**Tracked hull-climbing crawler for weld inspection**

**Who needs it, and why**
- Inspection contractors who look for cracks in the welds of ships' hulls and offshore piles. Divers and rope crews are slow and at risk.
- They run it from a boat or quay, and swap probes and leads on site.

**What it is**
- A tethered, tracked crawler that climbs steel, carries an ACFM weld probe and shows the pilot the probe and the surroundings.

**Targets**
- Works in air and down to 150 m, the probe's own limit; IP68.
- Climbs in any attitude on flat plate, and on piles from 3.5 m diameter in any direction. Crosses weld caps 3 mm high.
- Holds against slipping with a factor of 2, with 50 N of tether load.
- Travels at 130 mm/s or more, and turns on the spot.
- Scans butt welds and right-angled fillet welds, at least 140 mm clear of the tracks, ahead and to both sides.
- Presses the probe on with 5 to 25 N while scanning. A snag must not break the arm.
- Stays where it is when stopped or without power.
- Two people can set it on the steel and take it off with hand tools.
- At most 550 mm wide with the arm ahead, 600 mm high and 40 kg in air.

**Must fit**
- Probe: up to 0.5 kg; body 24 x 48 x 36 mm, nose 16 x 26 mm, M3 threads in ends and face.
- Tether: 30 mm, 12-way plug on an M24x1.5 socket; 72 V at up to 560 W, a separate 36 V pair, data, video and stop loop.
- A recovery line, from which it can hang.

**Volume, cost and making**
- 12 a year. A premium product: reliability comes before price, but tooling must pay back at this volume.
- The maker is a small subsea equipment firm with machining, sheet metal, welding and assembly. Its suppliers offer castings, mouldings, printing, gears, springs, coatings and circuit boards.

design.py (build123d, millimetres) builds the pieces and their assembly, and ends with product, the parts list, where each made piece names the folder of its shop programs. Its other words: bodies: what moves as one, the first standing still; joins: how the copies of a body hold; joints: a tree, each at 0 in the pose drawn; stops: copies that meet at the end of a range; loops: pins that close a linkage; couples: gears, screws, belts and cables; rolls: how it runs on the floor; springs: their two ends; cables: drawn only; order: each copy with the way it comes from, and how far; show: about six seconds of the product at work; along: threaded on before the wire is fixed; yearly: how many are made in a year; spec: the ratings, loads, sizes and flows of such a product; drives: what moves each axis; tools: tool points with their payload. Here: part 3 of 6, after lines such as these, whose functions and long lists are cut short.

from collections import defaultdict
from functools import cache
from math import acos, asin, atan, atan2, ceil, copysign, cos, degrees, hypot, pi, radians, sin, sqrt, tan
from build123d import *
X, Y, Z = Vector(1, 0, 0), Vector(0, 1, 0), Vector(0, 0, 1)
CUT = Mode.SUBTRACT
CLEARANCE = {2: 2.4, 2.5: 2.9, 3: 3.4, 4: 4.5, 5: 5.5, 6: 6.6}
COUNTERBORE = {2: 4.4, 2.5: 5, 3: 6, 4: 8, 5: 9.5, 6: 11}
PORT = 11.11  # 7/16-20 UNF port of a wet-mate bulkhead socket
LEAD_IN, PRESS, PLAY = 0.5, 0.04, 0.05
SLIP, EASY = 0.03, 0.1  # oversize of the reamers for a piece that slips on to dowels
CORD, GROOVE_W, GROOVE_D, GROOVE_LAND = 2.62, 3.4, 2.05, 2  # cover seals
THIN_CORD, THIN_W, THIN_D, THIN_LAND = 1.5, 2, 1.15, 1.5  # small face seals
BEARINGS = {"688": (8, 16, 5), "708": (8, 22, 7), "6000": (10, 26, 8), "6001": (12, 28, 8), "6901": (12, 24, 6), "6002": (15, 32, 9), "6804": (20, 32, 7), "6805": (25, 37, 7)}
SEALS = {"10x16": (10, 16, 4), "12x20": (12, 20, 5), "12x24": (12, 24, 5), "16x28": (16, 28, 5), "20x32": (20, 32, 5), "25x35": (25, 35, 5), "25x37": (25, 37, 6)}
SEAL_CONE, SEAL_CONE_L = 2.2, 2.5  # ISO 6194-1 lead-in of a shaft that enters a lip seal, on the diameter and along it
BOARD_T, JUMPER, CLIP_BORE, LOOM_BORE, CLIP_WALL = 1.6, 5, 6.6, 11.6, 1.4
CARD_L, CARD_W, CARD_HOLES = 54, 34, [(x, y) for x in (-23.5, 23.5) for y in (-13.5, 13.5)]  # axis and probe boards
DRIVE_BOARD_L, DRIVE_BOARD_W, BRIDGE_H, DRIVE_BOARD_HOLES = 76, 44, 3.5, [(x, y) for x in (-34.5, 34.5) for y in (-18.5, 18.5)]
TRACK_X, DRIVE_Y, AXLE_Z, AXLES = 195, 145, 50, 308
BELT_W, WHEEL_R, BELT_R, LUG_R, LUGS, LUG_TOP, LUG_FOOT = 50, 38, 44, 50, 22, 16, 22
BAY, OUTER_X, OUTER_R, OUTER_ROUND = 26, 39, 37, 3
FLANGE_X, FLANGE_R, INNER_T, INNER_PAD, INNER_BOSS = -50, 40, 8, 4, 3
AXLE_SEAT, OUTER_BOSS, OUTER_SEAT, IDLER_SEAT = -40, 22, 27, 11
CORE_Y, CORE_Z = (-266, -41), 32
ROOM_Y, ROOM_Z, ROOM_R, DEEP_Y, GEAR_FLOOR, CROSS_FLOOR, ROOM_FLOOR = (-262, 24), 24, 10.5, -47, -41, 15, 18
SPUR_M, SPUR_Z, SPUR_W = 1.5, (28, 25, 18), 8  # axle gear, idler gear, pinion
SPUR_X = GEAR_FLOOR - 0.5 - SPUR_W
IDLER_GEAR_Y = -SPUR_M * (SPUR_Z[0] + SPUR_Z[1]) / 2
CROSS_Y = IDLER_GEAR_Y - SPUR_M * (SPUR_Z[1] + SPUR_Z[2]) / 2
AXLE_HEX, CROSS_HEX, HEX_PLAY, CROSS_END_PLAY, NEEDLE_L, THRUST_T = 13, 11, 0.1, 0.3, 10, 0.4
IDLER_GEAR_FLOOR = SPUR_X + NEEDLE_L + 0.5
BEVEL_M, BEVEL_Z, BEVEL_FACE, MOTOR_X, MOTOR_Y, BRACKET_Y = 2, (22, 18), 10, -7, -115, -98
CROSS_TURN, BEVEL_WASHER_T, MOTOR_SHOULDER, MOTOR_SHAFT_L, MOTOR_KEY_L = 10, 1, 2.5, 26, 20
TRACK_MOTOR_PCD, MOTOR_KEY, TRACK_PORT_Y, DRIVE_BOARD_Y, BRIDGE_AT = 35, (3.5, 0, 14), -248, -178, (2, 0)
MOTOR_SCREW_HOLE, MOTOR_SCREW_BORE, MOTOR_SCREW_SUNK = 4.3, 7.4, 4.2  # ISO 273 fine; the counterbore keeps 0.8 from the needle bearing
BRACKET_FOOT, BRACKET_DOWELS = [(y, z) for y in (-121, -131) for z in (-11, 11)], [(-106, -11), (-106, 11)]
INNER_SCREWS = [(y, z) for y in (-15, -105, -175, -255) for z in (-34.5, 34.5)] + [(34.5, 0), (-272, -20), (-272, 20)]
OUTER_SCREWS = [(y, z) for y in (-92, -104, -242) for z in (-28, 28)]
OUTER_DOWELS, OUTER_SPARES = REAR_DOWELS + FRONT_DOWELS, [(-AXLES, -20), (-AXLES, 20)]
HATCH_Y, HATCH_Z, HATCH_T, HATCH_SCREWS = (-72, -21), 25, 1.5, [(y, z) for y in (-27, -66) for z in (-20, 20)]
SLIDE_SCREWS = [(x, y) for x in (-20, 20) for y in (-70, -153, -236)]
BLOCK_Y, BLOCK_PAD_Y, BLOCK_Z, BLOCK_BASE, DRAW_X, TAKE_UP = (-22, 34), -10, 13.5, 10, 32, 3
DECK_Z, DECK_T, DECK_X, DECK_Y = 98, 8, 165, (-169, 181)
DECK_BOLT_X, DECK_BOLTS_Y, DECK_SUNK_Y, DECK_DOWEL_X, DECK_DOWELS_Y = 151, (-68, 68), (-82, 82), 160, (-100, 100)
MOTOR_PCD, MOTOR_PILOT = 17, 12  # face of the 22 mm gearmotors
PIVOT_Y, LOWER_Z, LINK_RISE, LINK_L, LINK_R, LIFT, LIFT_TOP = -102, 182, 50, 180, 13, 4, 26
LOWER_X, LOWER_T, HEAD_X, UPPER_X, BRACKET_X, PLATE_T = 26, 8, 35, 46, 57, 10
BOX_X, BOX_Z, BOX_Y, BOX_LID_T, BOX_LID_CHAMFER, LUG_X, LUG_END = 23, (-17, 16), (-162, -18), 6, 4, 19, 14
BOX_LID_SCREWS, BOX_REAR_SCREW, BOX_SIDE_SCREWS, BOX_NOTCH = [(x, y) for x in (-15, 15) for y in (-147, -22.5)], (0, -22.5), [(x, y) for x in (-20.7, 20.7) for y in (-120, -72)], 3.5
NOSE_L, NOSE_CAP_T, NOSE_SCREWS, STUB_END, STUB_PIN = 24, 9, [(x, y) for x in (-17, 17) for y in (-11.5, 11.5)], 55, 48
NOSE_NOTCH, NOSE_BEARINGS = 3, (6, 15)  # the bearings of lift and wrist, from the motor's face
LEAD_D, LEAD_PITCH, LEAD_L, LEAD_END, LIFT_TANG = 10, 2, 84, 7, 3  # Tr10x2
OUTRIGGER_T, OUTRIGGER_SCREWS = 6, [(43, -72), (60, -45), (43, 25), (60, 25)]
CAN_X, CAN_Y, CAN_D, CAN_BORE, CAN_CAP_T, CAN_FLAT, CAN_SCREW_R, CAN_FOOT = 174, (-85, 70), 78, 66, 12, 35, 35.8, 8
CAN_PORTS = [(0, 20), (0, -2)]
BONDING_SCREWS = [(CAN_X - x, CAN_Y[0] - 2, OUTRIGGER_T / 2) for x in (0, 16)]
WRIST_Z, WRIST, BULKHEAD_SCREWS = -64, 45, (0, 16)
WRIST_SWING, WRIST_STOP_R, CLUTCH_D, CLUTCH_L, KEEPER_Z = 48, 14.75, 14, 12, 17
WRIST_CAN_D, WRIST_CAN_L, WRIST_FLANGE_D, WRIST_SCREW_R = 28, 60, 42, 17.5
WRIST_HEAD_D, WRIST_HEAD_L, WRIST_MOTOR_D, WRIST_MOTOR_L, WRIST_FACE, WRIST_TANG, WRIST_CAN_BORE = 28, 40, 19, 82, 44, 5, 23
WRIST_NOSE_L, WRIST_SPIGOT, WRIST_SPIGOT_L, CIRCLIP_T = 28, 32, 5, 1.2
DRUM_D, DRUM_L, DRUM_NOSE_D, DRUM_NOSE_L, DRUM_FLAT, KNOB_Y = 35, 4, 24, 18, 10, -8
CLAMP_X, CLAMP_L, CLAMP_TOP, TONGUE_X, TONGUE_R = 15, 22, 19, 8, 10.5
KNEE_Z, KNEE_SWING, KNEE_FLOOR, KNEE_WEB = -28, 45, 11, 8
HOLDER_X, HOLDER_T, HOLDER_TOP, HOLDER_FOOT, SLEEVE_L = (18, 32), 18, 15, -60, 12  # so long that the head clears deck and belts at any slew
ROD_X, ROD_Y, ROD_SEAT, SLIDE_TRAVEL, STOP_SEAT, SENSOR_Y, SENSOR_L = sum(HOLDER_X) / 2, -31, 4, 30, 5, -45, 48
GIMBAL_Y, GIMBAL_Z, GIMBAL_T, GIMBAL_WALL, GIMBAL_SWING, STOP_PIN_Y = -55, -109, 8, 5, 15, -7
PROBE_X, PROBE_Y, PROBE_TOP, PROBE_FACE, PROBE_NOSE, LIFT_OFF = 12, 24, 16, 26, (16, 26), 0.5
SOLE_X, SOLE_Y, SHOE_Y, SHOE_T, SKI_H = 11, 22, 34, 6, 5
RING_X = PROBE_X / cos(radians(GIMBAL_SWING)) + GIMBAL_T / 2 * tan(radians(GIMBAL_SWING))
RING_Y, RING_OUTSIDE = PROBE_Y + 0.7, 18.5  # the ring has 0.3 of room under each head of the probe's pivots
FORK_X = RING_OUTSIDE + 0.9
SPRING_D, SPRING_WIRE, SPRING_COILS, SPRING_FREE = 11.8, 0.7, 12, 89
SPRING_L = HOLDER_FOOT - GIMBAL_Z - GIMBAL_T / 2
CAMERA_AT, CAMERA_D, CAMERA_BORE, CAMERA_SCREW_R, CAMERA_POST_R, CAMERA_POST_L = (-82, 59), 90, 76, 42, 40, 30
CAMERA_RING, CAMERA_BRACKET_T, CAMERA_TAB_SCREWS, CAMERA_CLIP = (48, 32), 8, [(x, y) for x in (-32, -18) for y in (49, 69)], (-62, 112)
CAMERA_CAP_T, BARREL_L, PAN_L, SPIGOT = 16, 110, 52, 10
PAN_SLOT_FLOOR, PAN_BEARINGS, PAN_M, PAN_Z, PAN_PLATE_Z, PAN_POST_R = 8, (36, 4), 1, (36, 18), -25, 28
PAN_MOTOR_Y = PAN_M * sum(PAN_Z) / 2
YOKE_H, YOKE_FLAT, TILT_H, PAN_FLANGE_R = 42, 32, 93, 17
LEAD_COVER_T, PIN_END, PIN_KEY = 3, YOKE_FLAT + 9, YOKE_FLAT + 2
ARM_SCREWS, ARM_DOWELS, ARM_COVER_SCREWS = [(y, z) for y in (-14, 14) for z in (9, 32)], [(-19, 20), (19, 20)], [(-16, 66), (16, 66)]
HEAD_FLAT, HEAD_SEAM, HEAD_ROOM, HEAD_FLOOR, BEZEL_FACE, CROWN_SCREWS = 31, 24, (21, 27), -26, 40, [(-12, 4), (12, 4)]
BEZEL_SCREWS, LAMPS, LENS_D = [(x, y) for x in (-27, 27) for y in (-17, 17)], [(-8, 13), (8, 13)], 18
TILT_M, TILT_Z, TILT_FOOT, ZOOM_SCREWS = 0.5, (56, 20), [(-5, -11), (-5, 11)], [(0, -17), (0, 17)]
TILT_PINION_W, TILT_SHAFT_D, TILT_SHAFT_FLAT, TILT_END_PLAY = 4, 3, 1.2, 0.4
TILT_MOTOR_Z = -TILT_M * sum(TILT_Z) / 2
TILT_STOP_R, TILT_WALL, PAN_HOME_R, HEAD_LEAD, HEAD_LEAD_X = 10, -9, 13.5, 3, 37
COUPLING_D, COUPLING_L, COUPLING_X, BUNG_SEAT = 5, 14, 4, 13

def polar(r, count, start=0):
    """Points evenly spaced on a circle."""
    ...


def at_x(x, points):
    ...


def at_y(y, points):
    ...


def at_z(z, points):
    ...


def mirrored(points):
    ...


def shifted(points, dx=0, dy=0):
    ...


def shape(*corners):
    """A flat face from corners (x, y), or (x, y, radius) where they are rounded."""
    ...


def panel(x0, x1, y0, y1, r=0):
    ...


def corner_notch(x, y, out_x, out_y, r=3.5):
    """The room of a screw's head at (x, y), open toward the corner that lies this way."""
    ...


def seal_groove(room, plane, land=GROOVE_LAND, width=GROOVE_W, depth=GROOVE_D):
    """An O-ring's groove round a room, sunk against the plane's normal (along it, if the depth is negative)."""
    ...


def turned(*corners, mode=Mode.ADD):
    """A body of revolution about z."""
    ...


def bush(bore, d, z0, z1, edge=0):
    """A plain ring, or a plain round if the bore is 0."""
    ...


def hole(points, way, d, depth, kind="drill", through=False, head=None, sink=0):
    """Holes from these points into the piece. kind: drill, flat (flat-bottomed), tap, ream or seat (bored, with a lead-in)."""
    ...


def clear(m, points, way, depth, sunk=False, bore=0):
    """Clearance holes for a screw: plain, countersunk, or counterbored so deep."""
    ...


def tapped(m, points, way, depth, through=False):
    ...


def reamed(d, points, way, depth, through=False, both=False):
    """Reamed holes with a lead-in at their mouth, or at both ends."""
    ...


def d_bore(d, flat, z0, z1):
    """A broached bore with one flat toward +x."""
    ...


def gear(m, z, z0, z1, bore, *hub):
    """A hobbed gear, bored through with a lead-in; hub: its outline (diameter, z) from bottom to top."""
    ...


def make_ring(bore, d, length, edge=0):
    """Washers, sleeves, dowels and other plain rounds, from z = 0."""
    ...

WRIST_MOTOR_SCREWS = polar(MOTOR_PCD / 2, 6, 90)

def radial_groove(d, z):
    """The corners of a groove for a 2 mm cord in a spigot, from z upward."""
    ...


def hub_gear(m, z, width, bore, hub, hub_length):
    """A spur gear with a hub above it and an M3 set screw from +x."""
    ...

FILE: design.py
@cache
def make_actuator_lid():
    with BuildPart() as lid:
        with BuildSketch():
            add(panel(-BOX_X, BOX_X, BOX_Y[0] + 8, BOX_Y[1], 2))
        extrude(amount=BOX_LID_T)
        for s in (-1, 1):
            with BuildSketch(Plane.XZ):
                add(shape((s * (BOX_X + 1), BOX_LID_T - BOX_LID_CHAMFER - 1), (s * (BOX_X + 1), BOX_LID_T + 1), (s * (BOX_X - BOX_LID_CHAMFER - 1), BOX_LID_T + 1)))
            extrude(amount=-BOX_Y[0], mode=CUT)
        with BuildSketch(Plane.XY.offset(BOX_LID_T)):
            add([corner_notch(x, y, x, y - sum(BOX_Y) / 2) for x, y in BOX_LID_SCREWS])
            with Locations(*[(x + copysign(3, x), y) for x, y in BOX_SIDE_SCREWS]):
                SlotCenterToCenter(6, 7)
        extrude(amount=-BOX_NOTCH, mode=CUT)
        clear(3, at_z(BOX_LID_T - BOX_NOTCH, BOX_LID_SCREWS), -Z, BOX_LID_T - BOX_NOTCH)
        clear(2.5, at_z(BOX_LID_T - BOX_NOTCH, BOX_SIDE_SCREWS), -Z, BOX_LID_T - BOX_NOTCH)
        clear(3, at_z(BOX_LID_T, [BOX_REAR_SCREW]), -Z, BOX_LID_T)
    return lid.part


@cache
def make_nose_cap():
    """Holds the bearings in and carries the shaft seal."""
    with BuildPart() as cap:
        with BuildSketch():
            RectangleRounded(2 * BOX_X, 2 * BOX_Z[1], 3)
        extrude(amount=NOSE_CAP_T)
        with BuildSketch():
            Circle(12 - PLAY / 2)
        extrude(amount=-3)
        hole([(0, 0, NOSE_CAP_T)], -Z, 20, 5, "seat")
        hole([(0, 0, NOSE_CAP_T - 5)], -Z, 17, NOSE_CAP_T - 2, through=True)
        with BuildSketch(Plane.XY.offset(NOSE_CAP_T)):
            add([corner_notch(x, y, x, y) for x, y in NOSE_SCREWS])
        extrude(amount=-NOSE_NOTCH, mode=CUT)
        clear(3, at_z(NOSE_CAP_T - NOSE_NOTCH, NOSE_SCREWS), -Z, NOSE_CAP_T - NOSE_NOTCH)
    return cap.part


def slotted_shaft(tang, depth, *end):
    """A shaft with a collar between its bearings and a slot for the motor's tang; z = 0 is the motor's face."""
    rear, front = NOSE_BEARINGS[0] + BEARINGS["6901"][2], NOSE_BEARINGS[1]
    turned((0, 4), (12, 4, LEAD_IN), (12, rear), (15, rear), (15, front), (12, front), *end)
    with BuildSketch(Plane.XY.offset(4)) as slot:
        Rectangle(tang + PLAY, 14)
    extrude(slot.sketch, depth, mode=CUT)


@cache
def make_stub_shaft():
    """The lead screw is pinned in its end."""
    with BuildPart() as shaft:
        slotted_shaft(LIFT_TANG, 6, (12, STUB_END, 0.8), (0, STUB_END))
        reamed(LEAD_END, [(0, 0, STUB_END)], -Z, 14)
        reamed(3, [(6, 0, STUB_PIN)], -X, 12, through=True)
    return shaft.part


# ======== Head and probe holder ========

@cache
def make_head_plate():
    """The origin is the lower front pivot; x runs to the rear."""
    with BuildPart() as plate:
        with BuildSketch():
            add(shape((12, WRIST_Z - 8, 2), (12, LINK_RISE + 15, 6), (-5, LINK_RISE + 17, 8), (-48, 26, 8), (-48, WRIST_Z - 8, 8)))
            add(shape((-13, -38, 9), (-13, 27, 6), (-29, 27, 6), (-39, 17, 6), (-39, -38, 9)), mode=CUT)
        extrude(amount=PLATE_T)
        reamed(10, [(0, 0, PLATE_T)], -Z, PLATE_T, through=True, both=True)
        tapped(6, [(0, LINK_RISE, PLATE_T)], -Z, PLATE_T, through=True)
        clear(5, [(2, WRIST_Z + z, PLATE_T) for z in BULKHEAD_SCREWS], -Z, PLATE_T)
    return plate.part


@cache
def make_bulkhead():
    """z runs forward along the wrist."""
    step, floor = NOSE_L - WRIST_SPIGOT_L - 0.5, WRIST_FACE - WRIST_HEAD_L - 0.5
    with BuildPart() as bulkhead:
        with BuildSketch():
            add(shape((-HEAD_X, -8), (-22, -22, 4), (22, -22, 4), (HEAD_X, -8), (HEAD_X, 24, 1), (-HEAD_X, 24, 1)))
        extrude(amount=NOSE_L)
        with BuildSketch():  # the can's seal
            Circle(12.2 + THIN_W)
            Circle(12.2, mode=CUT)
        extrude(amount=THIN_D, mode=CUT)
        hole([(0, 0, NOSE_L)], -Z, WRIST_SPIGOT + 2 * THIN_W, THIN_D, "flat")  # the nose's seal
        hole([(0, 0, NOSE_L - THIN_D)], -Z, WRIST_SPIGOT, NOSE_L - THIN_D - step, "seat")
        hole([(0, 0, step)], -Z, WRIST_HEAD_D + 1, step - floor, "flat")  # room for the gear head, 1.5 inside the threads of the can's screws
        hole([(0, 0, floor)], -Z, WRIST_CAN_BORE - 1, floor, through=True)
        tapped(3, at_z(NOSE_L, NOSE_SCREWS), -Z, 8)
        tapped(3, at_z(0, polar(WRIST_SCREW_R, 4, 45)), Z, 7)
        for s in (-1, 1):
            tapped(5, [(s * HEAD_X, y, 10) for y in BULKHEAD_SCREWS], -s * X, 11.5)
    return bulkhead.part

@cache
def make_wrist_can():
    with BuildPart() as can:
        turned((WRIST_CAN_BORE, 0, 0.3), (WRIST_FLANGE_D, 0, 0.3), (WRIST_FLANGE_D, 4, 0.3), (WRIST_CAN_D, 4), (WRIST_CAN_D, WRIST_CAN_L, 1), (0, WRIST_CAN_L),
               (0, WRIST_CAN_L - 6), (WRIST_CAN_BORE, WRIST_CAN_L - 6))
        clear(3, at_z(0, polar(WRIST_SCREW_R, 4, 45)), Z, 4)
        tapped(8, [(0, 5, WRIST_CAN_L)], -Z, 6, through=True)
        hole([(0, -6, WRIST_CAN_L)], -Z, 5.5, 6, through=True)  # the slide sensor's lead is potted in it
    return can.part


CIRCLIP_Z, DRUM_Z = NOSE_BEARINGS[1] + BEARINGS["6901"][2], WRIST_NOSE_L + 0.5


@cache
def make_wrist_nose():
    """Carries gear head, bearings and seal; z = 0 is the motor's face."""
    flange, spigot, bore, seat = NOSE_L - WRIST_FACE, WRIST_SPIGOT - PLAY, WRIST_HEAD_D + 0.5, NOSE_BEARINGS[0]
    groove = [(24, CIRCLIP_Z + CIRCLIP_T + 0.1), (25.2, CIRCLIP_Z + CIRCLIP_T + 0.1), (25.2, CIRCLIP_Z), (24, CIRCLIP_Z)]  # DIN 472
    with BuildPart() as nose:
        turned((bore, flange - WRIST_SPIGOT_L, 0.3), (spigot, flange - WRIST_SPIGOT_L, LEAD_IN), (spigot, flange), (48, flange, 0.3), (48, flange + 4, 0.3), (DRUM_D, flange + 4), (DRUM_D, WRIST_NOSE_L, 0.3), (24, WRIST_NOSE_L, 0.3),
               *groove, (24, seat), (22, seat), (22, 3), (MOTOR_PILOT + 0.1, 3), (MOTOR_PILOT + 0.1, 0), (bore, 0))
        with BuildSketch(Plane.XY.offset(flange)):
            add([panel(-24, 24, s * 20, s * 25) for s in (-1, 1)])
        extrude(amount=4, mode=CUT)
        clear(3, at_z(flange + 4, NOSE_SCREWS), -Z, 4)
        clear(2.5, at_z(3, WRIST_MOTOR_SCREWS), -Z, 3)
        reamed(3, [(0, -WRIST_STOP_R, WRIST_NOSE_L)], -Z, 5)  # for the stop pin
    return nose.part


@cache
def make_wrist_shaft():
    """The drum slips on it, kept by a set screw in the groove"""
    groove, collar, end = (DRUM_Z + z for z in (CLUTCH_L + 1, KEEPER_Z + 1.6, DRUM_L + DRUM_NOSE_L - 0.5))
    with BuildPart() as shaft:
        slotted_shaft(WRIST_TANG, 7.5, (12, groove - LEAD_IN), (11 - PLAY, groove), (9, groove), (9, collar), (11 - PLAY, collar), (11 - PLAY, end, 0.8), (0, end))
    return shaft.part


@cache
def make_wrist_drum():
    """The probe holder is clamped on the flat of its nose; x is up. The tolerance ring in its bore slips between 4.2 and 5.8 N m: over the work's 3.3, under the gear head's 6.5."""
    end, notch = DRUM_L + DRUM_NOSE_L, radians(WRIST_SWING) + asin(1.5 / WRIST_STOP_R)
    with BuildPart() as drum:
        turned((CLUTCH_D, 0, LEAD_IN), (DRUM_D, 0, 0.3), (DRUM_D, DRUM_L, 0.3), (DRUM_NOSE_D - PLAY, DRUM_L), (DRUM_NOSE_D - PLAY, end, 1), (11, end, 0.3),
               (11, CLUTCH_L + 1), (CLUTCH_D, CLUTCH_L + 1))
        with BuildSketch(Plane.YZ.offset(DRUM_FLAT)):
            add(panel(-10, 10, DRUM_L - KNOB_Y - 4, DRUM_L - KNOB_Y + 4))
        extrude(amount=4, mode=CUT)
        with BuildSketch() as sector:  # the stop pin meets its ends, where the wrist finds its zero
            add(shape((0, 0), (-DRUM_D, DRUM_D * tan(notch)), (-DRUM_D, -DRUM_D * tan(notch))))
            Circle(DRUM_NOSE_D / 2 + 0.5, mode=CUT)
            fillet(sector.vertices().group_by(Axis.X)[-1], 1.8)
        extrude(amount=DRUM_L, mode=CUT)
        tapped(3, [(-DRUM_NOSE_D / 2, 0, KEEPER_Z)], X, 7, through=True)
    return drum.part


@cache
def make_holder_clamp():
    """The knee hangs on its tongue, whose flanks stop it"""
    edge = hypot(KNEE_FLOOR, HOLDER_T / 2)
    flank = radians(KNEE_SWING) + atan(HOLDER_T / 2 / KNEE_FLOOR) - acos(TONGUE_R / edge)
    tip, reach = KNEE_Z - TONGUE_R / cos(flank), edge + 2
    heel = tip - ROD_Y * tan(flank)
    with BuildPart() as clamp:
        with BuildSketch(Plane.YZ):
            add(panel(-CLAMP_L, 0, heel, CLAMP_TOP))
        extrude(amount=CLAMP_X, both=True)
        with BuildSketch(Plane.YZ):
            add(shape((ROD_Y, tip, TONGUE_R), (0, heel), (0, 8), (-CLAMP_L, 8), (-CLAMP_L, -4, 8), (ROD_Y - reach, KNEE_Z + 5, 3), (ROD_Y - reach, tip + reach * tan(flank))))
        extrude(amount=TONGUE_X, both=True)
        hole([(0, 0, 0)], -Y, DRUM_NOSE_D, DRUM_NOSE_L + 0.5, "seat")
        tapped(6, [(0, KNOB_Y, CLAMP_TOP)], -Z, CLAMP_TOP - DRUM_FLAT, through=True)
        reamed(CLUTCH_D, [(TONGUE_X, ROD_Y, KNEE_Z)], -X, 2 * TONGUE_X, through=True)
    return clamp.part


@cache
def make_holder_block():
    """Its two legs guide the rods at both ends; the lugs at their feet carry the slide's sensor and meet its stop pin"""
    (inner, outer), floor, slot = HOLDER_X, KNEE_Z - KNEE_FLOOR, TONGUE_X + 0.1
    half = [(inner, floor - KNEE_WEB, 6), (inner, HOLDER_FOOT), (outer, HOLDER_FOOT), (outer, HOLDER_TOP), (inner, HOLDER_TOP), (inner, KNEE_Z + HOLDER_T / 2, 6), (slot, KNEE_Z + HOLDER_T / 2), (slot, floor)]
    with BuildPart() as block:
        with BuildSketch(Plane.XZ.offset(-ROD_Y)):
            add(shape(*half, *[(-x, *rest) for x, *rest in half[::-1]]))
        extrude(amount=HOLDER_T / 2, both=True)
        with BuildSketch(Plane.XY.offset(HOLDER_FOOT)):
            add([panel(s * inner, s * outer, SENSOR_Y - 7, ROD_Y) for s in (-1, 1)])
        extrude(amount=SLEEVE_L)
        reamed(10, at_z(HOLDER_TOP, mirrored([(ROD_X, ROD_Y)])), -Z, HOLDER_TOP - HOLDER_FOOT, through=True, both=True)
        reamed(12, [(outer, ROD_Y, KNEE_Z)], -X, 2 * outer, through=True)
        reamed(8, [(ROD_X, SENSOR_Y, HOLDER_FOOT)], Z, SLEEVE_L, through=True)
    return block.part


@cache
def make_knee_pin():
    """Pressed into the block, and gripped by a tolerance ring in the tongue"""
    with BuildPart() as pin:
        bush(7, 12 + PRESS, -HOLDER_X[0], HOLDER_X[0], LEAD_IN)
    return pin.part


@cache
def make_star_knob():
    with BuildPart() as knob:
        with BuildSketch(Plane.XY.offset(22)):
            Circle(18)
            with PolarLocations(21.5, 6):
                Circle(7, mode=CUT)
        extrude(amount=10)
        chamfer(knob.edges().group_by(Axis.Z)[-1], 1)
        turned((0, 0), (6, 0, 0.6), (6, 12), (13, 12), (15, 22), (0, 22))
        hole([(0, 0, 32)], -Z, 9, 1.5, "flat")
    return knob.part


@cache
def make_guide_rod():
    """Ground bar"""
    top = SPRING_L + HOLDER_TOP - HOLDER_FOOT
    with BuildPart() as rod:
        bush(0, 8, -ROD_SEAT, top, LEAD_IN)
        tapped(4, [(0, 0, top)], -Z, 9)
        tapped(4, [(0, 0, -ROD_SEAT)], Z, 10)
    return rod.part


def make_probe_spring():
    return make_ring(SPRING_D - 2 * SPRING_WIRE, SPRING_D, SPRING_L)


@cache
def make_probe_fork():
    """The origin is the gimbal's centre"""
    rods, lugs, outside, wide, back = ROD_Y - GIMBAL_Y, SENSOR_Y - GIMBAL_Y, FORK_X + GIMBAL_WALL, ROD_X + 6, RING_Y + GIMBAL_WALL + 4.8
    half = [(FORK_X, back, 3.5), (FORK_X, -11, 1), (outside, -11, 1), (outside, 5, 1.8), (wide, 7, 1), (wide, back + 6, 10)]
    with BuildPart() as fork:
        with BuildSketch():
            add(shape(*half, *[(-x, y, r) for x, y, r in half[::-1]]))
        extrude(amount=GIMBAL_T / 2, both=True)
        hole(at_z(GIMBAL_T / 2, mirrored([(ROD_X, rods)])), -Z, 8, ROD_SEAT, "seat")
        clear(4, at_z(-GIMBAL_T / 2, mirrored([(ROD_X, rods)])), Z, GIMBAL_T - ROD_SEAT, sunk=True)
        reamed(4, [(-ROD_X, lugs, GIMBAL_T / 2)], -Z, STOP_SEAT)  # for the pin that ends the slide's travel
        tapped(3, [(ROD_X, lugs, GIMBAL_T / 2)], -Z, GIMBAL_T, through=True)
        for s in (-1, 1):
            reamed(4, [(s * outside, 0, 0)], -s * X, GIMBAL_WALL, through=True)
        reamed(2, [(outside, STOP_PIN_Y, 0)], -X, GIMBAL_WALL, through=True)
    return fork.part


@cache
def make_probe_ring():
    x, y = RING_OUTSIDE, RING_Y + GIMBAL_WALL
    with BuildPart() as ring:
        with BuildSketch():
            RectangleRounded(2 * x, 2 * y, 5)
            RectangleRounded(2 * RING_X, 2 * RING_Y, 3.2, mode=CUT)
        extrude(amount=GIMBAL_T / 2, both=True)
        for s in (-1, 1):
            tapped(3, [(s * x, 0, 0)], -s * X, x - RING_X, through=True)
            reamed(4, [(0, s * y, 0)], -s * Y, GIMBAL_WALL, through=True)
        hole([(x, STOP_PIN_Y, 0)], -X, 5.65, x - RING_X, through=True)  # the stop pin meets its wall at 15 degrees each way
    return ring.part


SHOE_SCREWS = [(0, -18), (0, 18)]


@cache
def make_probe():
    """Its coils lie in a nose that reaches through the shoe"""
    with BuildPart() as probe:
        with BuildSketch(Plane.XY.offset(SHOE_T - PROBE_FACE)):
            RectangleRounded(2 * PROBE_X, 2 * PROBE_Y, 4)
        extrude(amount=PROBE_TOP + PROBE_FACE - SHOE_T)
        with BuildSketch(Plane.XY.offset(SHOE_T - PROBE_FACE)):
            RectangleRounded(*PROBE_NOSE, 3.5)
        extrude(amount=LIFT_OFF - SHOE_T)
        turned((0, PROBE_TOP), (11, PROBE_TOP), (8, PROBE_TOP + 10), (0, PROBE_TOP + 10))
        for s in (-1, 1):
            hole([(0, s * PROBE_Y, 0)], -s * Y, 3, 7, "flat")
        hole(at_z(SHOE_T - PROBE_FACE, SHOE_SCREWS), Z, 3, 7, "flat")
    return probe.part


@cache
def make_wear_shoe():
    """A ski: its ends rise at 23 degrees, and its flanks at 45, to lie in a fillet. On a 3 mm cap the probe is 3.5 from the plate; in a fillet its edges are 2.5 from both."""
    with BuildPart() as shoe:
        with BuildSketch(Plane.XZ):
            add(shape((-SOLE_X - SKI_H, 0), (SOLE_X + SKI_H, 0), (SOLE_X + SKI_H, SHOE_T - SKI_H), (SOLE_X, SHOE_T), (-SOLE_X, SHOE_T), (-SOLE_X - SKI_H, SHOE_T - SKI_H)))
        extrude(amount=SHOE_Y, both=True)
        with BuildSketch(Plane.YZ):
            for s in (-1, 1):
                add(shape((s * SHOE_Y, SHOE_T - SKI_H), (s * SHOE_Y, SHOE_T), (s * SOLE_Y, SHOE_T)))
        extrude(amount=SOLE_X + SKI_H, both=True, mode=CUT)
        with BuildSketch():
            RectangleRounded(PROBE_NOSE[0] + 0.2, PROBE_NOSE[1] + 0.2, 3.5)
        extrude(amount=SHOE_T, mode=CUT)
        hole(at_z(SHOE_T, SHOE_SCREWS), -Z, CLEARANCE[3], SHOE_T, through=True, sink=7.6)
    return shoe.part


@cache
def make_slide_sensor():
    with BuildPart() as sensor:
        turned((3.2, 0), (8 - PLAY, 0), (8 - PLAY, SENSOR_L, LEAD_IN), (0, SENSOR_L), (0, SENSOR_L - 6), (3.2, SENSOR_L - 6))
    return sensor.part


# ======== Canister ========

CAN_FEET = [(CAN_X + s * CAN_FOOT, y) for s in (-1, 1) for y in (CAN_Y[0] + CAN_CAP_T / 2, CAN_Y[1] - CAN_CAP_T / 2)]
CAN_L = CAN_Y[1] - CAN_Y[0] - 2 * CAN_CAP_T


@cache
def make_outrigger():
    front, rear, spine, tip = CAN_Y[0] - 2, CAN_Y[1] + 2, CAN_X - 20, CAN_X + 17
    with BuildPart() as plate:
        with BuildSketch():
            add(shape((35, -81, 3), (73, -81, 3), (78, front, 3), (tip, front, 3), (tip, CAN_Y[0] + CAN_CAP_T - 0.5, 1), (spine, CAN_Y[0] + CAN_CAP_T - 0.5, 1), (spine, CAN_Y[1] - CAN_CAP_T + 0.5, 1),
                      (tip, CAN_Y[1] - CAN_CAP_T + 0.5, 1), (tip, rear, 3), (spine - 20, rear, 8), (100, 35, 8), (35, 35, 3)))
            add(shape((92, -70, 8), (spine - 20, -70, 8), (spine - 20, 18, 8), (110, 18, 8)), mode=CUT)
        extrude(amount=OUTRIGGER_T)
        clear(5, at_z(OUTRIGGER_T, OUTRIGGER_SCREWS), -Z, OUTRIGGER_T)
        clear(4, at_z(0, CAN_FEET), Z, OUTRIGGER_T)
        tapped(3, BONDING_SCREWS, Y, 9)
    return plate.part


def waist(bore, length):
    """The corners of a tube's bore where it is relieved between the screws of its two ends"""
    return [(bore, length - 12.5), (bore + 6, length - 12.5), (bore + 6, 12.5), (bore, 12.5)]


@cache
def make_canister():
    with BuildPart() as tube:
        turned((CAN_BORE, 0, 0.6), (CAN_D, 0, 0.3), (CAN_D, CAN_L, 0.3), (CAN_BORE, CAN_L, 0.6), *waist(CAN_BORE, CAN_L))
        tapped(3, at_z(0, polar(CAN_SCREW_R, 4, 45)), Z, 9)
        tapped(3, at_z(CAN_L, polar(CAN_SCREW_R, 4, 45)), -Z, 9)
    return tube.part


@cache
def make_canister_cap():
    """z runs into the tube; it stands on its flat."""
    spigot = CAN_BORE - PLAY
    with BuildPart() as cap:
        turned((0, -CAN_CAP_T), (CAN_D, -CAN_CAP_T, 0.3), (CAN_D, 0, 0.3), (spigot, 0), *radial_groove(spigot, 3), (spigot, 8.5, 0.8), (0, 8.5))
        with BuildSketch(Plane.XZ.offset(CAN_FLAT)):
            add(panel(-25, 25, -CAN_CAP_T, 0))
        extrude(amount=6, mode=CUT)
        clear(3, at_z(-CAN_CAP_T, polar(CAN_SCREW_R, 4, 45)), Z, CAN_CAP_T)
        tapped(4, [(s * CAN_FOOT, -CAN_FLAT, -CAN_CAP_T / 2) for s in (-1, 1)], Y, 10)
        tapped(PORT, at_z(-CAN_CAP_T, CAN_PORTS), Z, CAN_CAP_T + 8.5, through=True)
        tapped(2.5, at_z(8.5, CARD_HOLES), -Z, 6)
    return cap.part


# ======== Camera ========

CAMERA_POSTS = polar(CAMERA_POST_R, 3, 60)


@cache
def make_camera_bracket():
    x, y = CAMERA_AT
    with BuildPart() as bracket:
        with BuildSketch():
            add(panel(x + 30, -10, y - 18, y + 18, 4))
            add(panel(CAMERA_CLIP[0] - 9, CAMERA_CLIP[0] + 9, y + 30, CAMERA_CLIP[1] + 8, 4))
            with Locations(CAMERA_AT):
                Circle(CAMERA_RING[0])
                Circle(CAMERA_RING[1], mode=CUT)
        extrude(amount=CAMERA_BRACKET_T)
        tapped(5, at_z(CAMERA_BRACKET_T, CAMERA_TAB_SCREWS), -Z, CAMERA_BRACKET_T, through=True)
        tapped(4, at_z(CAMERA_BRACKET_T, [CAMERA_CLIP]), -Z, CAMERA_BRACKET_T, through=True)
        clear(4, at_z(0, shifted(CAMERA_POSTS, x, y)), Z, CAMERA_BRACKET_T, sunk=True)
    return bracket.part


@cache
def make_camera_post():
    with BuildPart() as post:
        bush(0, 8, 0, CAMERA_POST_L, 0.3)
        tapped(4, [(0, 0, 0)], Z, 10)
        tapped(4, [(0, 0, CAMERA_POST_L)], -Z, 10)
    return post.part


@cache
def make_camera_cap():
    spigot = CAMERA_BORE - PLAY
    with BuildPart() as cap:
        turned((0, 0), (CAMERA_D, 0, 1), (CAMERA_D, CAMERA_CAP_T, LEAD_IN), (spigot, CAMERA_CAP_T), *radial_groove(spigot, CAMERA_CAP_T + 3.5), (spigot, CAMERA_CAP_T + SPIGOT, 0.8), (66, CAMERA_CAP_T + SPIGOT), (66, 12), (0, 12))
        hole(at_z(0, polar(CAMERA_SCREW_R, 6, 30)), Z, CLEARANCE[3], CAMERA_CAP_T, through=True, head=(7.5, 5))
        tapped(4, at_z(0, CAMERA_POSTS), Z, 9)
        tapped(PORT, [(0, 0, 0)], Z, 12, through=True)
        tapped(2.5, at_z(12, CARD_HOLES), -Z, 6)
    return cap.part


PAN_SCREWS = polar(CAMERA_SCREW_R, 8, 22.5)


@cache
def make_barrel():
    with BuildPart() as barrel:
        turned((CAMERA_BORE, 0, 0.6), (CAMERA_D, 0, LEAD_IN), (CAMERA_D, BARREL_L, LEAD_IN), (CAMERA_BORE, BARREL_L, 0.6), *waist(CAMERA_BORE, BARREL_L))
        tapped(3, at_z(0, polar(CAMERA_SCREW_R, 6, 30)), Z, 8)
        tapped(3, at_z(BARREL_L, PAN_SCREWS), -Z, 9)
    return barrel.part


PAN_POSTS = polar(PAN_POST_R, 3, 30)


@cache
def make_pan_housing():
    spigot, (upper, lower) = CAMERA_BORE - PLAY, PAN_BEARINGS
    with BuildPart() as housing:
        turned((32, 0, LEAD_IN), (68, 0), (68, -SPIGOT), (spigot, -SPIGOT, 0.8), *radial_groove(spigot, -6.5), (spigot, 0), (CAMERA_D, 0, LEAD_IN), (CAMERA_D, PAN_L, LEAD_IN), (46, PAN_L, 0.3), (46, upper + 12),
               (35, upper + 12, LEAD_IN), (35, upper + 7), (32, upper + 7, LEAD_IN), (32, upper), (27, upper), (27, lower + 7), (32, lower + 7))
        hole(at_z(PAN_L, PAN_SCREWS), -Z, 8, PAN_L - PAN_SLOT_FLOOR, "flat")  # the counterbores break out as slots
        clear(3, at_z(0, PAN_SCREWS), Z, PAN_SLOT_FLOOR)
        tapped(2.5, at_z(0, PAN_POSTS), Z, 6)
        hole(at_z(0, polar(26, 3, 70) + polar(26, 3, 110)), Z, 15, PAN_L - 11)  # lightening
    return housing.part


PAN_GEAR_Z = -22


@cache
def make_pan_shaft():
    """Hollow for the slip ring's leads"""
    upper = PAN_BEARINGS[0]
    with BuildPart() as shaft:
        turned((13, PAN_GEAR_Z), (20, PAN_GEAR_Z, LEAD_IN), (20, upper + 7), (25 - SEAL_CONE, upper + 7), (25, upper + 7 + SEAL_CONE_L), (25, PAN_L - 3), (44, PAN_L - 3, 0.3),
               (44, PAN_L + 1, 0.3), (20 - PLAY, PAN_L + 1), (20 - PLAY, PAN_L + 5, LEAD_IN), (13, PAN_L + 5))
        tapped(3, at_z(PAN_L + 1, polar(PAN_FLANGE_R, 4, 45)), -Z, 4, through=True)
    return shaft.part


@cache
def make_pan_gear():
    top = PAN_BEARINGS[1] - PAN_GEAR_Z
    with BuildPart() as part:
        gear(PAN_M, PAN_Z[0], 0, 5, 20, (30, 0), (30, 13, 0.3), (23.5, 13), (23.5, top))
        tapped(4, [(15, 0, 9)], -X, 8, through=True)
        hole([(0, -PAN_HOME_R, 0)], Z, 3.1, 2)  # for the magnet that marks the pan's zero
    return part.part


@cache
def make_pan_pinion():
    with BuildPart() as part:
        hub_gear(PAN_M, PAN_Z[1], 5, 4, 12, 6)
    return part.part


PAN_MOTOR_PCD, SLIP_RING_SCREWS, PAN_PLATE_T = 12, [(-9.5, 0), (9.5, 0)], 3


@cache
def make_pan_plate():
    """Carries pan motor and slip ring"""
    with BuildPart() as plate:
        with BuildSketch():
            Circle(36.5)
            Circle(6.5, mode=CUT)
            with Locations((0, PAN_MOTOR_Y)):
                Circle(4.1, mode=CUT)
            with Locations((-20, -14), (20, -14)):  # ways for the leads
                Circle(5, mode=CUT)
        extrude(amount=PAN_PLATE_T)
        clear(2.5, at_z(0, PAN_POSTS), Z, PAN_PLATE_T)
        clear(2, at_z(0, shifted(polar(PAN_MOTOR_PCD / 2, 2), 0, PAN_MOTOR_Y)), Z, PAN_PLATE_T)
        tapped(2.5, at_z(0, SLIP_RING_SCREWS), Z, PAN_PLATE_T, through=True)
    return plate.part


@cache
def make_home_switch():
    with BuildPart() as switch:
        with BuildSketch():
            Rectangle(3, 4)
        extrude(amount=1.5)
    return switch.part


@cache
def make_slip_ring():
    with BuildPart() as case:
        turned((0, -22), (12.5, -22), (12.5, -2), (25, -2), (25, 0), (12.5, 0), (12.5, 4), (6.1, 4), (6.1, -4), (0, -4))
        clear(2.5, at_z(0, SLIP_RING_SCREWS), -Z, 2)
    return case.part


@cache
def make_slip_ring_rotor():
    with BuildPart() as rotor:
        turned((0, -3.9), (6, -3.9), (6, 7), (13 - PLAY, 7, 0.3), (13 - PLAY, 15, LEAD_IN), (0, 15))
    return rotor.part


WIRE_Z = 20


@cache
def make_yoke():
    with BuildPart() as yoke:
        turned((20, 0, LEAD_IN), (23, 0), (23, THIN_D), (23 + 2 * THIN_W, THIN_D), (23 + 2 * THIN_W, 0), (CAMERA_D, 0, LEAD_IN), (CAMERA_D, YOKE_H - 20), (CAMERA_D - 8, YOKE_H, 1), (0, YOKE_H), (0, WIRE_Z + 6), (20, WIRE_Z + 6))
        for s in (-1, 1):
            with BuildSketch(Plane.YZ.offset(s * YOKE_FLAT)):
                add(panel(-40, 40, 0, YOKE_H))
            extrude(amount=s * 15, mode=CUT)
        for s in (-1, 1):
            tapped(4, at_x(s * YOKE_FLAT, ARM_SCREWS), -s * X, 9)
            reamed(3, at_x(s * YOKE_FLAT, ARM_DOWELS), -s * X, 6)
        hole([(YOKE_FLAT, 0, WIRE_Z)], -X, 5.5, YOKE_FLAT - 8, through=True, head=(7, BUNG_SEAT))  # takes the coupling of the head's lead; the water seats its bung on the step
        hole(at_z(YOKE_H, polar(PAN_FLANGE_R, 4, 45)), -Z, COUNTERBORE[3], YOKE_H / 2, "flat")
        clear(3, at_z(0, polar(PAN_FLANGE_R, 4, 45)), Z, YOKE_H / 2)
        hole(at_z(0, mirrored([(8.5, -32), (8.5, 32)])), Z, 14, YOKE_H - 8)  # lightening
    return yoke.part


@cache
def make_yoke_arm():
    """A slice of the barrel's cylinder that ends in the head's sphere."""
    r = CAMERA_D / 2
    with BuildPart() as arm:
        with BuildSketch(Plane.XZ):
            with BuildLine():
                Polyline((0, TILT_H + r), (0, 0), (r, 0), (r, TILT_H))
                RadiusArc((r, TILT_H), (0, TILT_H + r), -r)
            make_face()
        revolve(axis=Axis.Z)
        with BuildSketch(Plane.YZ.offset(YOKE_FLAT)):
            add(panel(-31, 31, 0, TILT_H))
            with Locations((0, TILT_H)):
                Circle(31)
        extrude(amount=r, mode=Mode.INTERSECT)
        with BuildSketch(Plane.YZ.offset(YOKE_FLAT)):  # bed of the lead's cover
            add(panel(-21, 21, YOKE_H + 1, TILT_H - 11, 3.5))
        extrude(amount=LEAD_COVER_T, mode=CUT)
        with BuildSketch(Plane.YZ.offset(YOKE_FLAT)):  # way for the lead; its narrow end keys the gear pin
            add(panel(-3.2, 3.2, WIRE_Z - 4, TILT_H - 10, 3.1))
            add(panel(-1.55, 1.55, TILT_H - 14, TILT_H, 1.5))
        extrude(amount=HEAD_LEAD_X + 2 - YOKE_FLAT, mode=CUT)
        hole([(YOKE_FLAT, 0, TILT_H)], X, 10, PIN_END - YOKE_FLAT, "seat")
        clear(3, [(r, 0, TILT_H)], -X, r - PIN_END, sunk=True)
        hole([(r, y, z) for y, z in ARM_SCREWS], -X, CLEARANCE[4], r - YOKE_FLAT, through=True, head=(8, 8))
        hole([(r, y, z) for y, z in ARM_COVER_SCREWS], -X, CLEARANCE[2.5], r - YOKE_FLAT - LEAD_COVER_T, through=True, head=(5, 7))
        reamed(3 + SLIP, at_x(YOKE_FLAT, ARM_DOWELS), X, r - YOKE_FLAT, through=True)
    return arm.part


@cache
def make_lead_cover():
    with BuildPart() as cover:
        with BuildSketch():
            add(panel(-20.7, 20.7, YOKE_H + 1.3, TILT_H - 11.3, 3.5))
        extrude(amount=LEAD_COVER_T)
        tapped(2.5, at_z(0, ARM_COVER_SCREWS), Z, LEAD_COVER_T, through=True)
    return cover.part


def tilt_pin(tip):
    """Fixed in the arm; the head turns on it. Its g6 journal is pushed into the bearing, its shoulder keeps the head between the arms, and a cone leads it into the seal."""
    shoulder = HEAD_FLAT - SEALS["10x16"][2] + TILT_END_PLAY / 2
    turned((0, tip), (8, tip, LEAD_IN), (8, shoulder), (9.2, shoulder), (10, shoulder + 1.2), (10, HEAD_FLAT), (10 - PLAY, HEAD_FLAT + 0.5), (10 - PLAY, PIN_END, LEAD_IN), (0, PIN_END))


@cache
def make_gear_pin():
    """A cross dowel keeps it and the tilt gear from turning"""
    with BuildPart() as pin:
        tilt_pin(12)
        tapped(3, [(0, 0, PIN_END)], -Z, 4.8)
        reamed(3, [(0, -5, PIN_KEY)], Y, 10, through=True)
    return pin.part


@cache
def make_lead_pin():
    """The head's lead is potted in its bore"""
    tip = HEAD_ROOM[0]
    with BuildPart() as pin:
        tilt_pin(tip)
        hole([(0, 0, tip)], Z, 5.5, PIN_END - 5 - tip, "flat")
        tapped(3, [(0, 0, PIN_END)], -Z, 5, through=True)
        hole([(0, -5, HEAD_LEAD_X - 2)], Y, 5.3, 4.5)
    return pin.part


def head_room():
    return panel(-HEAD_ROOM[0], HEAD_ROOM[0], -HEAD_ROOM[1], HEAD_ROOM[1], 8)


def ball(z0, z1):
    """A slice of the head's sphere along z, with the flats that lie between the arms."""
    r = CAMERA_D / 2
    rim = [(sqrt(r * r - z * z), z) for z in (z0, z1)]
    with BuildSketch(Plane.XZ) as section:
        with BuildLine():
            Polyline(*[rim[0]] * (rim[0][0] > 0), (0, z0), (0, z1), rim[1])
            RadiusArc(*rim, -r)
        make_face()
    revolve(section.sketch, Axis.Z)
    with BuildSketch() as sides:
        for s in (-1, 1):
            add(panel(s * HEAD_FLAT, s * (r + 1), -r, r))
    extrude(sides.sketch, r, both=True, mode=CUT)


@cache
def make_head_shell():
    """z is the line of sight."""
    with BuildPart() as shell:
        ball(-CAMERA_D / 2, HEAD_SEAM)
        with BuildSketch(Plane.XY.offset(HEAD_SEAM)):
            add(head_room())
        extrude(amount=HEAD_FLOOR - HEAD_SEAM, mode=CUT)
        seal_groove(head_room(), Plane.XY.offset(HEAD_SEAM), THIN_LAND, THIN_W, THIN_D)
        for s in (-1, 1):
            hole([(s * HEAD_FLAT, 0, 0)], -s * X, 16, 9, "seat")
            hole([(s * (HEAD_FLAT - 9), 0, 0)], -s * X, 12.5, HEAD_FLAT - 9 - HEAD_ROOM[0], through=True)
        tapped(2.5, at_z(HEAD_SEAM, BEZEL_SCREWS), -Z, 7)
        tapped(2.5, at_z(HEAD_FLOOR, TILT_FOOT), -Z, 6)
        hole(at_y(CAMERA_D / 2, CROWN_SCREWS), -Y, COUNTERBORE[2.5], 5, "flat")
        tapped(2.5, at_y(CAMERA_D / 2 - 5, CROWN_SCREWS), -Y, 6)
    return shell.part


@cache
def make_bezel():
    with BuildPart() as bezel:
        ball(HEAD_SEAM, BEZEL_FACE)
        hole([(0, -3, BEZEL_FACE)], -Z, LENS_D + 4, 4, "seat")
        hole([(0, -3, BEZEL_FACE - 4)], -Z, LENS_D, BEZEL_FACE - HEAD_SEAM - 4, through=True)
        hole(at_z(BEZEL_FACE, LAMPS), -Z, 4, BEZEL_FACE - HEAD_SEAM, through=True, head=(8, 7))
        hole(at_z(BEZEL_FACE, BEZEL_SCREWS), -Z, CLEARANCE[2.5], BEZEL_FACE - HEAD_SEAM, through=True, head=(5, BEZEL_FACE - HEAD_SEAM - 4))
        tapped(2.5, at_z(HEAD_SEAM, shifted(ZOOM_SCREWS, 0, -3)), Z, 5)
    return bezel.part


@cache
def make_zoom_block():
    """z = 0 is its flange."""
    with BuildPart() as block:
        with BuildSketch():
            RectangleRounded(22, 26, 2)
        extrude(amount=-34)
        with BuildSketch():
            RectangleRounded(10, 40, 2)
        extrude(amount=-2)
        turned((0, 0), (LENS_D - 0.2, 0), (LENS_D - 0.2, 11), (LENS_D - 4, 11), (LENS_D - 7, 9.5), (0, 10))
        clear(2.5, at_z(0, ZOOM_SCREWS), -Z, 2)
    return block.part


@cache
def make_tilt_gear():
    with BuildPart() as part:
        hub_gear(TILT_M, TILT_Z[0], 3.5, 8, 16, 5)
        reamed(2, [(0, -TILT_STOP_R, 0)], Z, 3.5, through=True)  # for the stop pin, on which the tilt finds its zero
    return part.part


@cache
def make_tilt_pinion():
    """It slips on, as the small gear head bears no press: the shaft's flat drives it, and retaining compound keeps it"""
    with BuildPart() as part:
        gear(TILT_M, TILT_Z[1], 0, TILT_PINION_W, 2 * TILT_SHAFT_FLAT)
        d_bore(TILT_SHAFT_D + PLAY, TILT_SHAFT_FLAT + PLAY / 2, 0, TILT_PINION_W)
    return part.part


TILT_MOTOR_X, TILT_MOTOR_PCD = -11.5, 9


@cache
def make_tilt_bracket():
    x = TILT_MOTOR_X
    with BuildPart() as bracket:
        with BuildSketch(Plane.XY.offset(HEAD_FLOOR)):
            add(panel(x - 2.5, x, -15, 15))
        extrude(amount=TILT_WALL - HEAD_FLOOR)
        with BuildSketch(Plane.XY.offset(HEAD_FLOOR)):
            add(shape((x - 2.5, -15), (0, -15), (0, -7.5), (x, -7.5, 2.7), (x, 7.5, 2.7), (0, 7.5), (0, 15), (x - 2.5, 15)))
        extrude(amount=3)
        hole([(x - 2.5, 0, TILT_MOTOR_Z)], X, 5.1, 2.5, through=True)
        clear(2, [(x - 2.5, s * TILT_MOTOR_PCD / 2, TILT_MOTOR_Z) for s in (-1, 1)], X, 2.5)
        clear(2.5, at_z(HEAD_FLOOR, TILT_FOOT), Z, 3)
    return bracket.part


# ======== Putting it together ========

PLACES, BODIES, BOARDS = defaultdict(list), defaultdict(list, chassis=[]), []
JOINS, JOINTS, COUPLES, LOOPS, STOPS, SPRINGS, DRIVES, CABLES, ORDER = ([] for _ in range(9))


def facing(at, z, x=None):
    return Plane(at, x_dir=x, z_dir=z).location


def rounded(v):
    return [round(c, 4) for c in v]

class Bench:
    """A sub-assembly: it places copies in its own frame, on a body, and keeps the order in which they go on."""

    def __init__(self, frame, body, steps=None):
        self.frame, self.body, self.steps = frame, body, [] if steps is None else steps

    def within(self, place=Pos(), body=None):
        return Bench(self.frame * place, body or self.body, self.steps)

    def aside(self, place=Pos(), body=None):
        return Bench(self.frame * place, body or self.body)

    def point(self, p):
        return rounded((self.frame * Pos(*p)).position)

    def way(self, v):
        return rounded((self.frame * Pos(*v)).position - self.frame.position)

    def place(self, piece, place=Pos(), body=None):
        PLACES[piece].append(self.frame * place)
        BODIES[body or self.body].append(name := f"{piece}-{len(PLACES[piece])}")
        return name

    def step(self, names, way=None, travel=80):
        how = {} if way is None else {"path": [self.way(v) for v in way]} if isinstance(way, list) else {"from": self.way(way), "travel": travel}
        self.steps.append({"put": names, **how})

    def put(self, piece, place=Pos(), way=None, body=None, travel=80, **joins):
        self.step([name := self.place(piece, place, body)], way, travel)
        JOINS.extend([name, other, how] for how, other in joins.items())
        return name

    def put_all(self, piece, places, way, body=None, travel=80, **joins):
        self.step(names := [self.place(piece, p, body) for p in places], way, travel)
        JOINS.extend([name, other, how] for name in names for how, other in joins.items())
        return names

    def pot(self, piece, places, housing):
        """Resin round a magnet, or round a lead where it passes a wall."""
        self.steps.append({"put": (names := [self.place(piece, p) for p in places]), "in_place": "poured"})
        JOINS.extend([name, housing, "glue"] for name in names)

    def mount(self, title, bench, way=None, travel=150):
        self.steps.append({"group": title, "steps": bench.steps})
        self.step(["@" + title], way, travel)

    def screws(self, size, points, way, body=None):
        """Screws driven along way, with thread locker; the points are where their heads bear."""
        kind, thread = size.split()
        return self.put_all(f"{kind} screw {thread}", [facing(p, -way) for p in points], -way, body, float(thread.split("x")[1]) + 8)

    def bearing(self, size, place, way, outer, inner):
        rings = [self.place(f"Bearing {size} {ring}", place, body) for ring, body in (("outer", outer), ("inner", inner))]
        self.step(rings, way)
        return rings

    def motor(self, name, place, shaft_place, way, body):
        parts = [self.place(name, place), self.place(name + " shaft", shaft_place, body)]
        self.step(parts, way, 160)
        return parts

    def board(self, name, holes, height, built=None):
        """A board, or one built aside, on four standoffs that stand on z = 0; gives the bench on top of it."""
        self.put_all(f"Standoff {height}", [Pos(*p) for p in holes], Z)
        if built:
            self.mount(name, built, Z)
        else:
            self.put(name, Pos(0, 0, height), Z)
        BOARDS.append(self.within(Pos(0, 0, height + BOARD_T)))
        return BOARDS[-1]

    def board_screws(self, holes):
        self.screws("Cap M2.5x6", at_z(0, holes), -Z)

    def socket(self, at, out, x=None):
        """A bulkhead socket; the function that it returns puts the plug on, and gives the start of its lead."""
        socket, end = self.put("Socket", facing(at, out, x), out, travel=30), self.within(facing(at, out, x))

        def plug(bench):
            on = Bench(end.frame, end.body, bench.steps)
            on.put("Elbow plug" if x else "Plug", Pos(), Z, travel=12, press=socket)
            return on.lead((14, 0, 42), X) if x else on.lead((0, 0, 56), Z)
        return plug

    def clip(self, at, turn, piece="Clip", screw="Button M4x10"):
        """A cable clip and its screw; gives the clip's bench."""
        clip = self.within(Location(at, (0, 0, turn)))
        clip.put(piece, Pos(), Z)
        clip.screws(screw, [(0, 0, 2)], -Z)
        return clip

    def pivots(self, x, y, z, inner, outer, holders, first="Shoulder screw 8x12"):
        """Two shoulder screws in flanged bushes; the inner part's faces lie at +-x."""
        for s, holder, screw in zip((-1, 1), holders, (first, "Shoulder screw 8x12")):
            self.put("Flange bush", facing((s * (x + 1), y, z), s * X), s * X, outer, 14, press=holder)
            self.put(screw, facing((s * x, y, z), s * X), s * X, inner, 26)

    def joint(self, name, on, moves, at, axis, kind="hinge", **more):
        JOINTS.append({"name": name, "type": kind, "on": on, "moves": moves, "at": self.point(at), "axis": self.way(axis), **more})

    def lead(self, at, way=None, body=None):
        return [body or self.body, self.point(at), self.way(Vector(*way).normalized()) if way else None]

    def leads(self, *points):
        return [self.lead(p) for p in points]


def seated(rings, housing, shaft):
    JOINS.extend([[rings[0], housing, "press"], [rings[1], shaft, "press"]])


def couple(follows, drive, ratio, *between, **more):
    COUPLES.append({"follows": follows, "drive": drive, "ratio": ratio, "between": list(between), **more})


def drive(joint, motor, rated, peak, speed, **more):
    DRIVES.append({"joint": joint, "by": motor, "rated": rated, "peak": peak, "speed": speed, **more})


def fit_track(crawler, s, side):
    t = crawler.aside(Pos(s * TRACK_X, DRIVE_Y, AXLE_Z) * Rot(0, 90 - 90 * s, 0))
    wheel, idler, between, cross, motor = (f"{side} {n}" for n in ("track", "idler", "idler gear", "cross shaft", "track motor"))
    along = lambda x, y, turn=0: facing((x, y, 0), X, Y) * Rot(0, 0, turn)
    body = t.put("Track body")
    inboard = t.bearing("6002", along(AXLE_SEAT, 0), X, "chassis", wheel)
    t.put("Lip seal 20x32", along(AXLE_SEAT + 9, 0), X, press=body)
    for k in (-1, 1):
        edge = t.within(Rot(0, 90 - 90 * k, 0))
        edge.put("Belt slide", Pos(0, 0, CORE_Z), Z)
        edge.screws("Button M3x8", at_z(WHEEL_R - 3, SLIDE_SCREWS), -Z)

    w = t.aside(along(0, 0), wheel)
    axle = w.put("Drive axle")
    w.put("Key A 5x36", Pos(5.5, 0, -2), X, press=axle)
    drive_wheel = w.put("Drive wheel", Pos(), Z, press=axle)
    i = t.aside(along(0, -AXLES))
    idler_axle = i.put("Idler axle")
    idler_wheel = i.put("Idler wheel", Rot(0, 0, 180), Z, idler)
    for k in (-1, 1):
        end = i.within(Rot(90 - 90 * k, 0, 0))
        seated(end.bearing("6002", Pos(0, 0, IDLER_SEAT), Z, idler, "chassis"), idler_wheel, idler_axle)
        end.put("Seal sleeve", Pos(0, 0, IDLER_SEAT + 9), Z, glue=idler_axle)
        end.put("Lip seal 20x32", Pos(0, 0, IDLER_SEAT + 9), Z, idler, press=idler_wheel)
        end.put("Tension block", Pos(0, 0, BAY), Z)
        end.screws("Cap M5x16", [(0, 0, OUTER_X - 5)], -Z)
    b = t.aside()  # both wheels are laid into the belt, and its slack runs are lifted over the slides
    flat = Rot(0, 90 * s - 90, 0) * along(0, 0)
    belt = b.put("Belt", flat, -s * X, overmould=b.put("Belt cord", flat))
    b.mount(f"{side} drive wheel", w, [-60 * Y, 120 * X])
    b.mount(f"{side} idler", i, [60 * Y, 120 * X])
    t.mount(f"{side} belt and wheels", b, X)
    t.put_all("Dowel 4x16", [facing(p, X) for p in at_x(BAY - 4, OUTER_DOWELS)], X, press=body)
    o = t.aside()
    outer = o.put("Outer cover")
    outboard = o.bearing("6001", along(OUTER_SEAT, 0), -X, "chassis", wheel)
    o.put("Lip seal 16x28", facing((OUTER_SEAT, 0, 0), -X), -X, press=outer)
    t.mount(f"{side} outer cover", o, X)
    t.put("Axle plug", along(OUTER_X, 0), X, travel=20)
    t.screws("Cap M4x16", at_x(OUTER_X - 4, OUTER_SCREWS), -X)
    t.screws("Sunk M4x25", [(DRAW_X, -AXLES - OUTER_R, 0), (-DRAW_X, -AXLES - FLANGE_R, 0)], Y)
    t.put("Hatch", along(OUTER_X, 0), X)
    t.screws("Button M3x8", at_x(OUTER_X + HATCH_T, HATCH_SCREWS), -X)

    t.put("Gear axle", along(IDLER_GEAR_FLOOR - 16, IDLER_GEAR_Y), -X, press=body)
    t.put("Washer 10x20", along(IDLER_GEAR_FLOOR - THRUST_T, IDLER_GEAR_Y), -X)
    middle = t.aside(along(SPUR_X, IDLER_GEAR_Y, 180), between)
    idler_gear = middle.put("Idler gear")
    middle.put("Needle bearing HK1010", Pos(), Z, press=idler_gear)
    t.mount(f"{side} idler gear", middle, -X)
    t.put("Washer 10x20", along(FLANGE_X, IDLER_GEAR_Y), -X)
    shaft = t.aside(along(0, CROSS_Y, CROSS_TURN), cross)  # both bearings are pressed on at the bench; their outer rings are a push fit in the H7 seats
    cross_shaft = shaft.put("Cross shaft")
    bevel = shaft.put("Bevel wheel", Pos(0, 0, MOTOR_X), Z)
    deep = shaft.bearing("6000", Pos(0, 0, CROSS_FLOOR), Z, "chassis", cross)
    pinion = shaft.put("Track pinion", Pos(0, 0, SPUR_X), -Z)
    shaft.put("Washer 10x15", Pos(0, 0, FLANGE_X), -Z)
    shallow = shaft.bearing("6000", Pos(0, 0, FLANGE_X - 8), -Z, "chassis", cross)
    JOINS.extend([inner, cross_shaft, "press"] for _, inner in (deep, shallow))
    t.mount(f"{side} cross shaft", shaft, [-9 * X, -15 * Y, -100 * X])  # let down in the motor room, so that the bevel wheel passes under the idler gear
    axle_gear = t.put("Axle gear", along(SPUR_X, 0), -X, wheel)
    t.put("Washer 6x18", facing((SPUR_X, 0, 0), -X), -X, wheel)
    t.screws("Button M6x10", [(SPUR_X - 1.6, 0, 0)], X, wheel)
    t.put("Track seal", along(FLANGE_X + GROOVE_D - CORD / 2, 0), -X)

    c, pad = t.aside(), FLANGE_X + INNER_PAD
    cover = c.put("Inner cover")
    plug = c.socket((FLANGE_X - INNER_T, TRACK_PORT_Y, 0), -X)
    c.put_all("Dowel 4x12", [facing(p, X) for p in at_x(pad - 6, BRACKET_DOWELS)], X, press=cover)
    bracket = c.put("Motor bracket", Pos(), X)
    c.screws("Cap M4x12", at_x(pad + 6, BRACKET_FOOT), -X)
    c.put("Needle bearing HK2010", facing((MOTOR_X, BRACKET_Y, 0), -Y), Y, press=bracket)
    card = c.within(along(pad, DRIVE_BOARD_Y))
    card.put("Gap pad", Pos(*BRIDGE_AT, 0), Z, glue=cover)
    driver = card.aside(Pos(0, 0, 6))
    driver.put("Bridge", Pos(*BRIDGE_AT, 0), -Z, solder=driver.put("Drive board"))
    card.board(f"{side} driver", DRIVE_BOARD_HOLES, 6, driver).board_screws(DRIVE_BOARD_HOLES)
    face = facing((MOTOR_X, MOTOR_Y, 0), Y, -X)
    m = c.aside()
    unit = m.motor("Track motor", face, face, None, motor)
    m.put("Key A 4x20", face * Pos(*MOTOR_KEY), -X, motor, 8, press=unit[1])
    c.mount(f"{side} keyed motor", m, [-(MOTOR_SHAFT_L + 2) * Y, 60 * X])
    c.screws("Cap M4x20", at_y(BRACKET_Y - MOTOR_SCREW_SUNK, shifted(polar(TRACK_MOTOR_PCD / 2, 4, 45), MOTOR_X)), -Y)
    c.put("Washer 20x30", facing((MOTOR_X, BRACKET_Y, 0), Y), Y)
    bevel_pinion = c.put("Bevel pinion", facing((MOTOR_X, CROSS_Y, 0), -Y, -X), Y, motor, press=unit[1])
    t.mount(f"{side} motor cassette", c, -X)
    t.screws("Cap M4x12", at_x(FLANGE_X - INNER_T + 4, INNER_SCREWS), X)
    t.put_all("Dowel 6x12", [facing((DECK_DOWEL_X - TRACK_X, y - DRIVE_Y, s * (FLANGE_R - 8)), s * Z) for y in DECK_DOWELS_Y], s * Z, press=body)
    crawler.mount(f"{side} track module", t, -Z)
    crawler.screws("Cap M6x16", [(s * DECK_BOLT_X, y, DECK_Z) for y in DECK_BOLTS_Y], -Z)
    crawler.screws("Sunk M6x16", [(s * DECK_BOLT_X, y, DECK_Z) for y in DECK_SUNK_Y], -Z)

    seated(inboard, body, axle)
    seated(outboard, outer, axle)
    for name, y in ((wheel, 0), (idler, -AXLES), (between, IDLER_GEAR_Y), (cross, CROSS_Y)):
        t.joint(name, "chassis", name, (0, y, 0), s * X)
    t.joint(motor, "chassis", motor, (MOTOR_X, MOTOR_Y, 0), Y)
    COUPLES.append({"follows": idler, "drive": wheel, "between": [idler_wheel, drive_wheel], "belt": belt})
    couple(between, wheel, -SPUR_Z[0] / SPUR_Z[1], idler_gear, axle_gear)
    couple(cross, between, -SPUR_Z[1] / SPUR_Z[2], pinion, idler_gear)
    couple(motor, cross, s * BEVEL_Z[0] / BEVEL_Z[1], bevel_pinion, bevel)
    drive(wheel, unit, 21, 35, 215, brake=True)  # 530 N at 150 mm/s, peak 880; with a friction of 0.3 on the slide, climbing takes 450, and turning on a wall 690 wet and 830 dry
    return plug, t
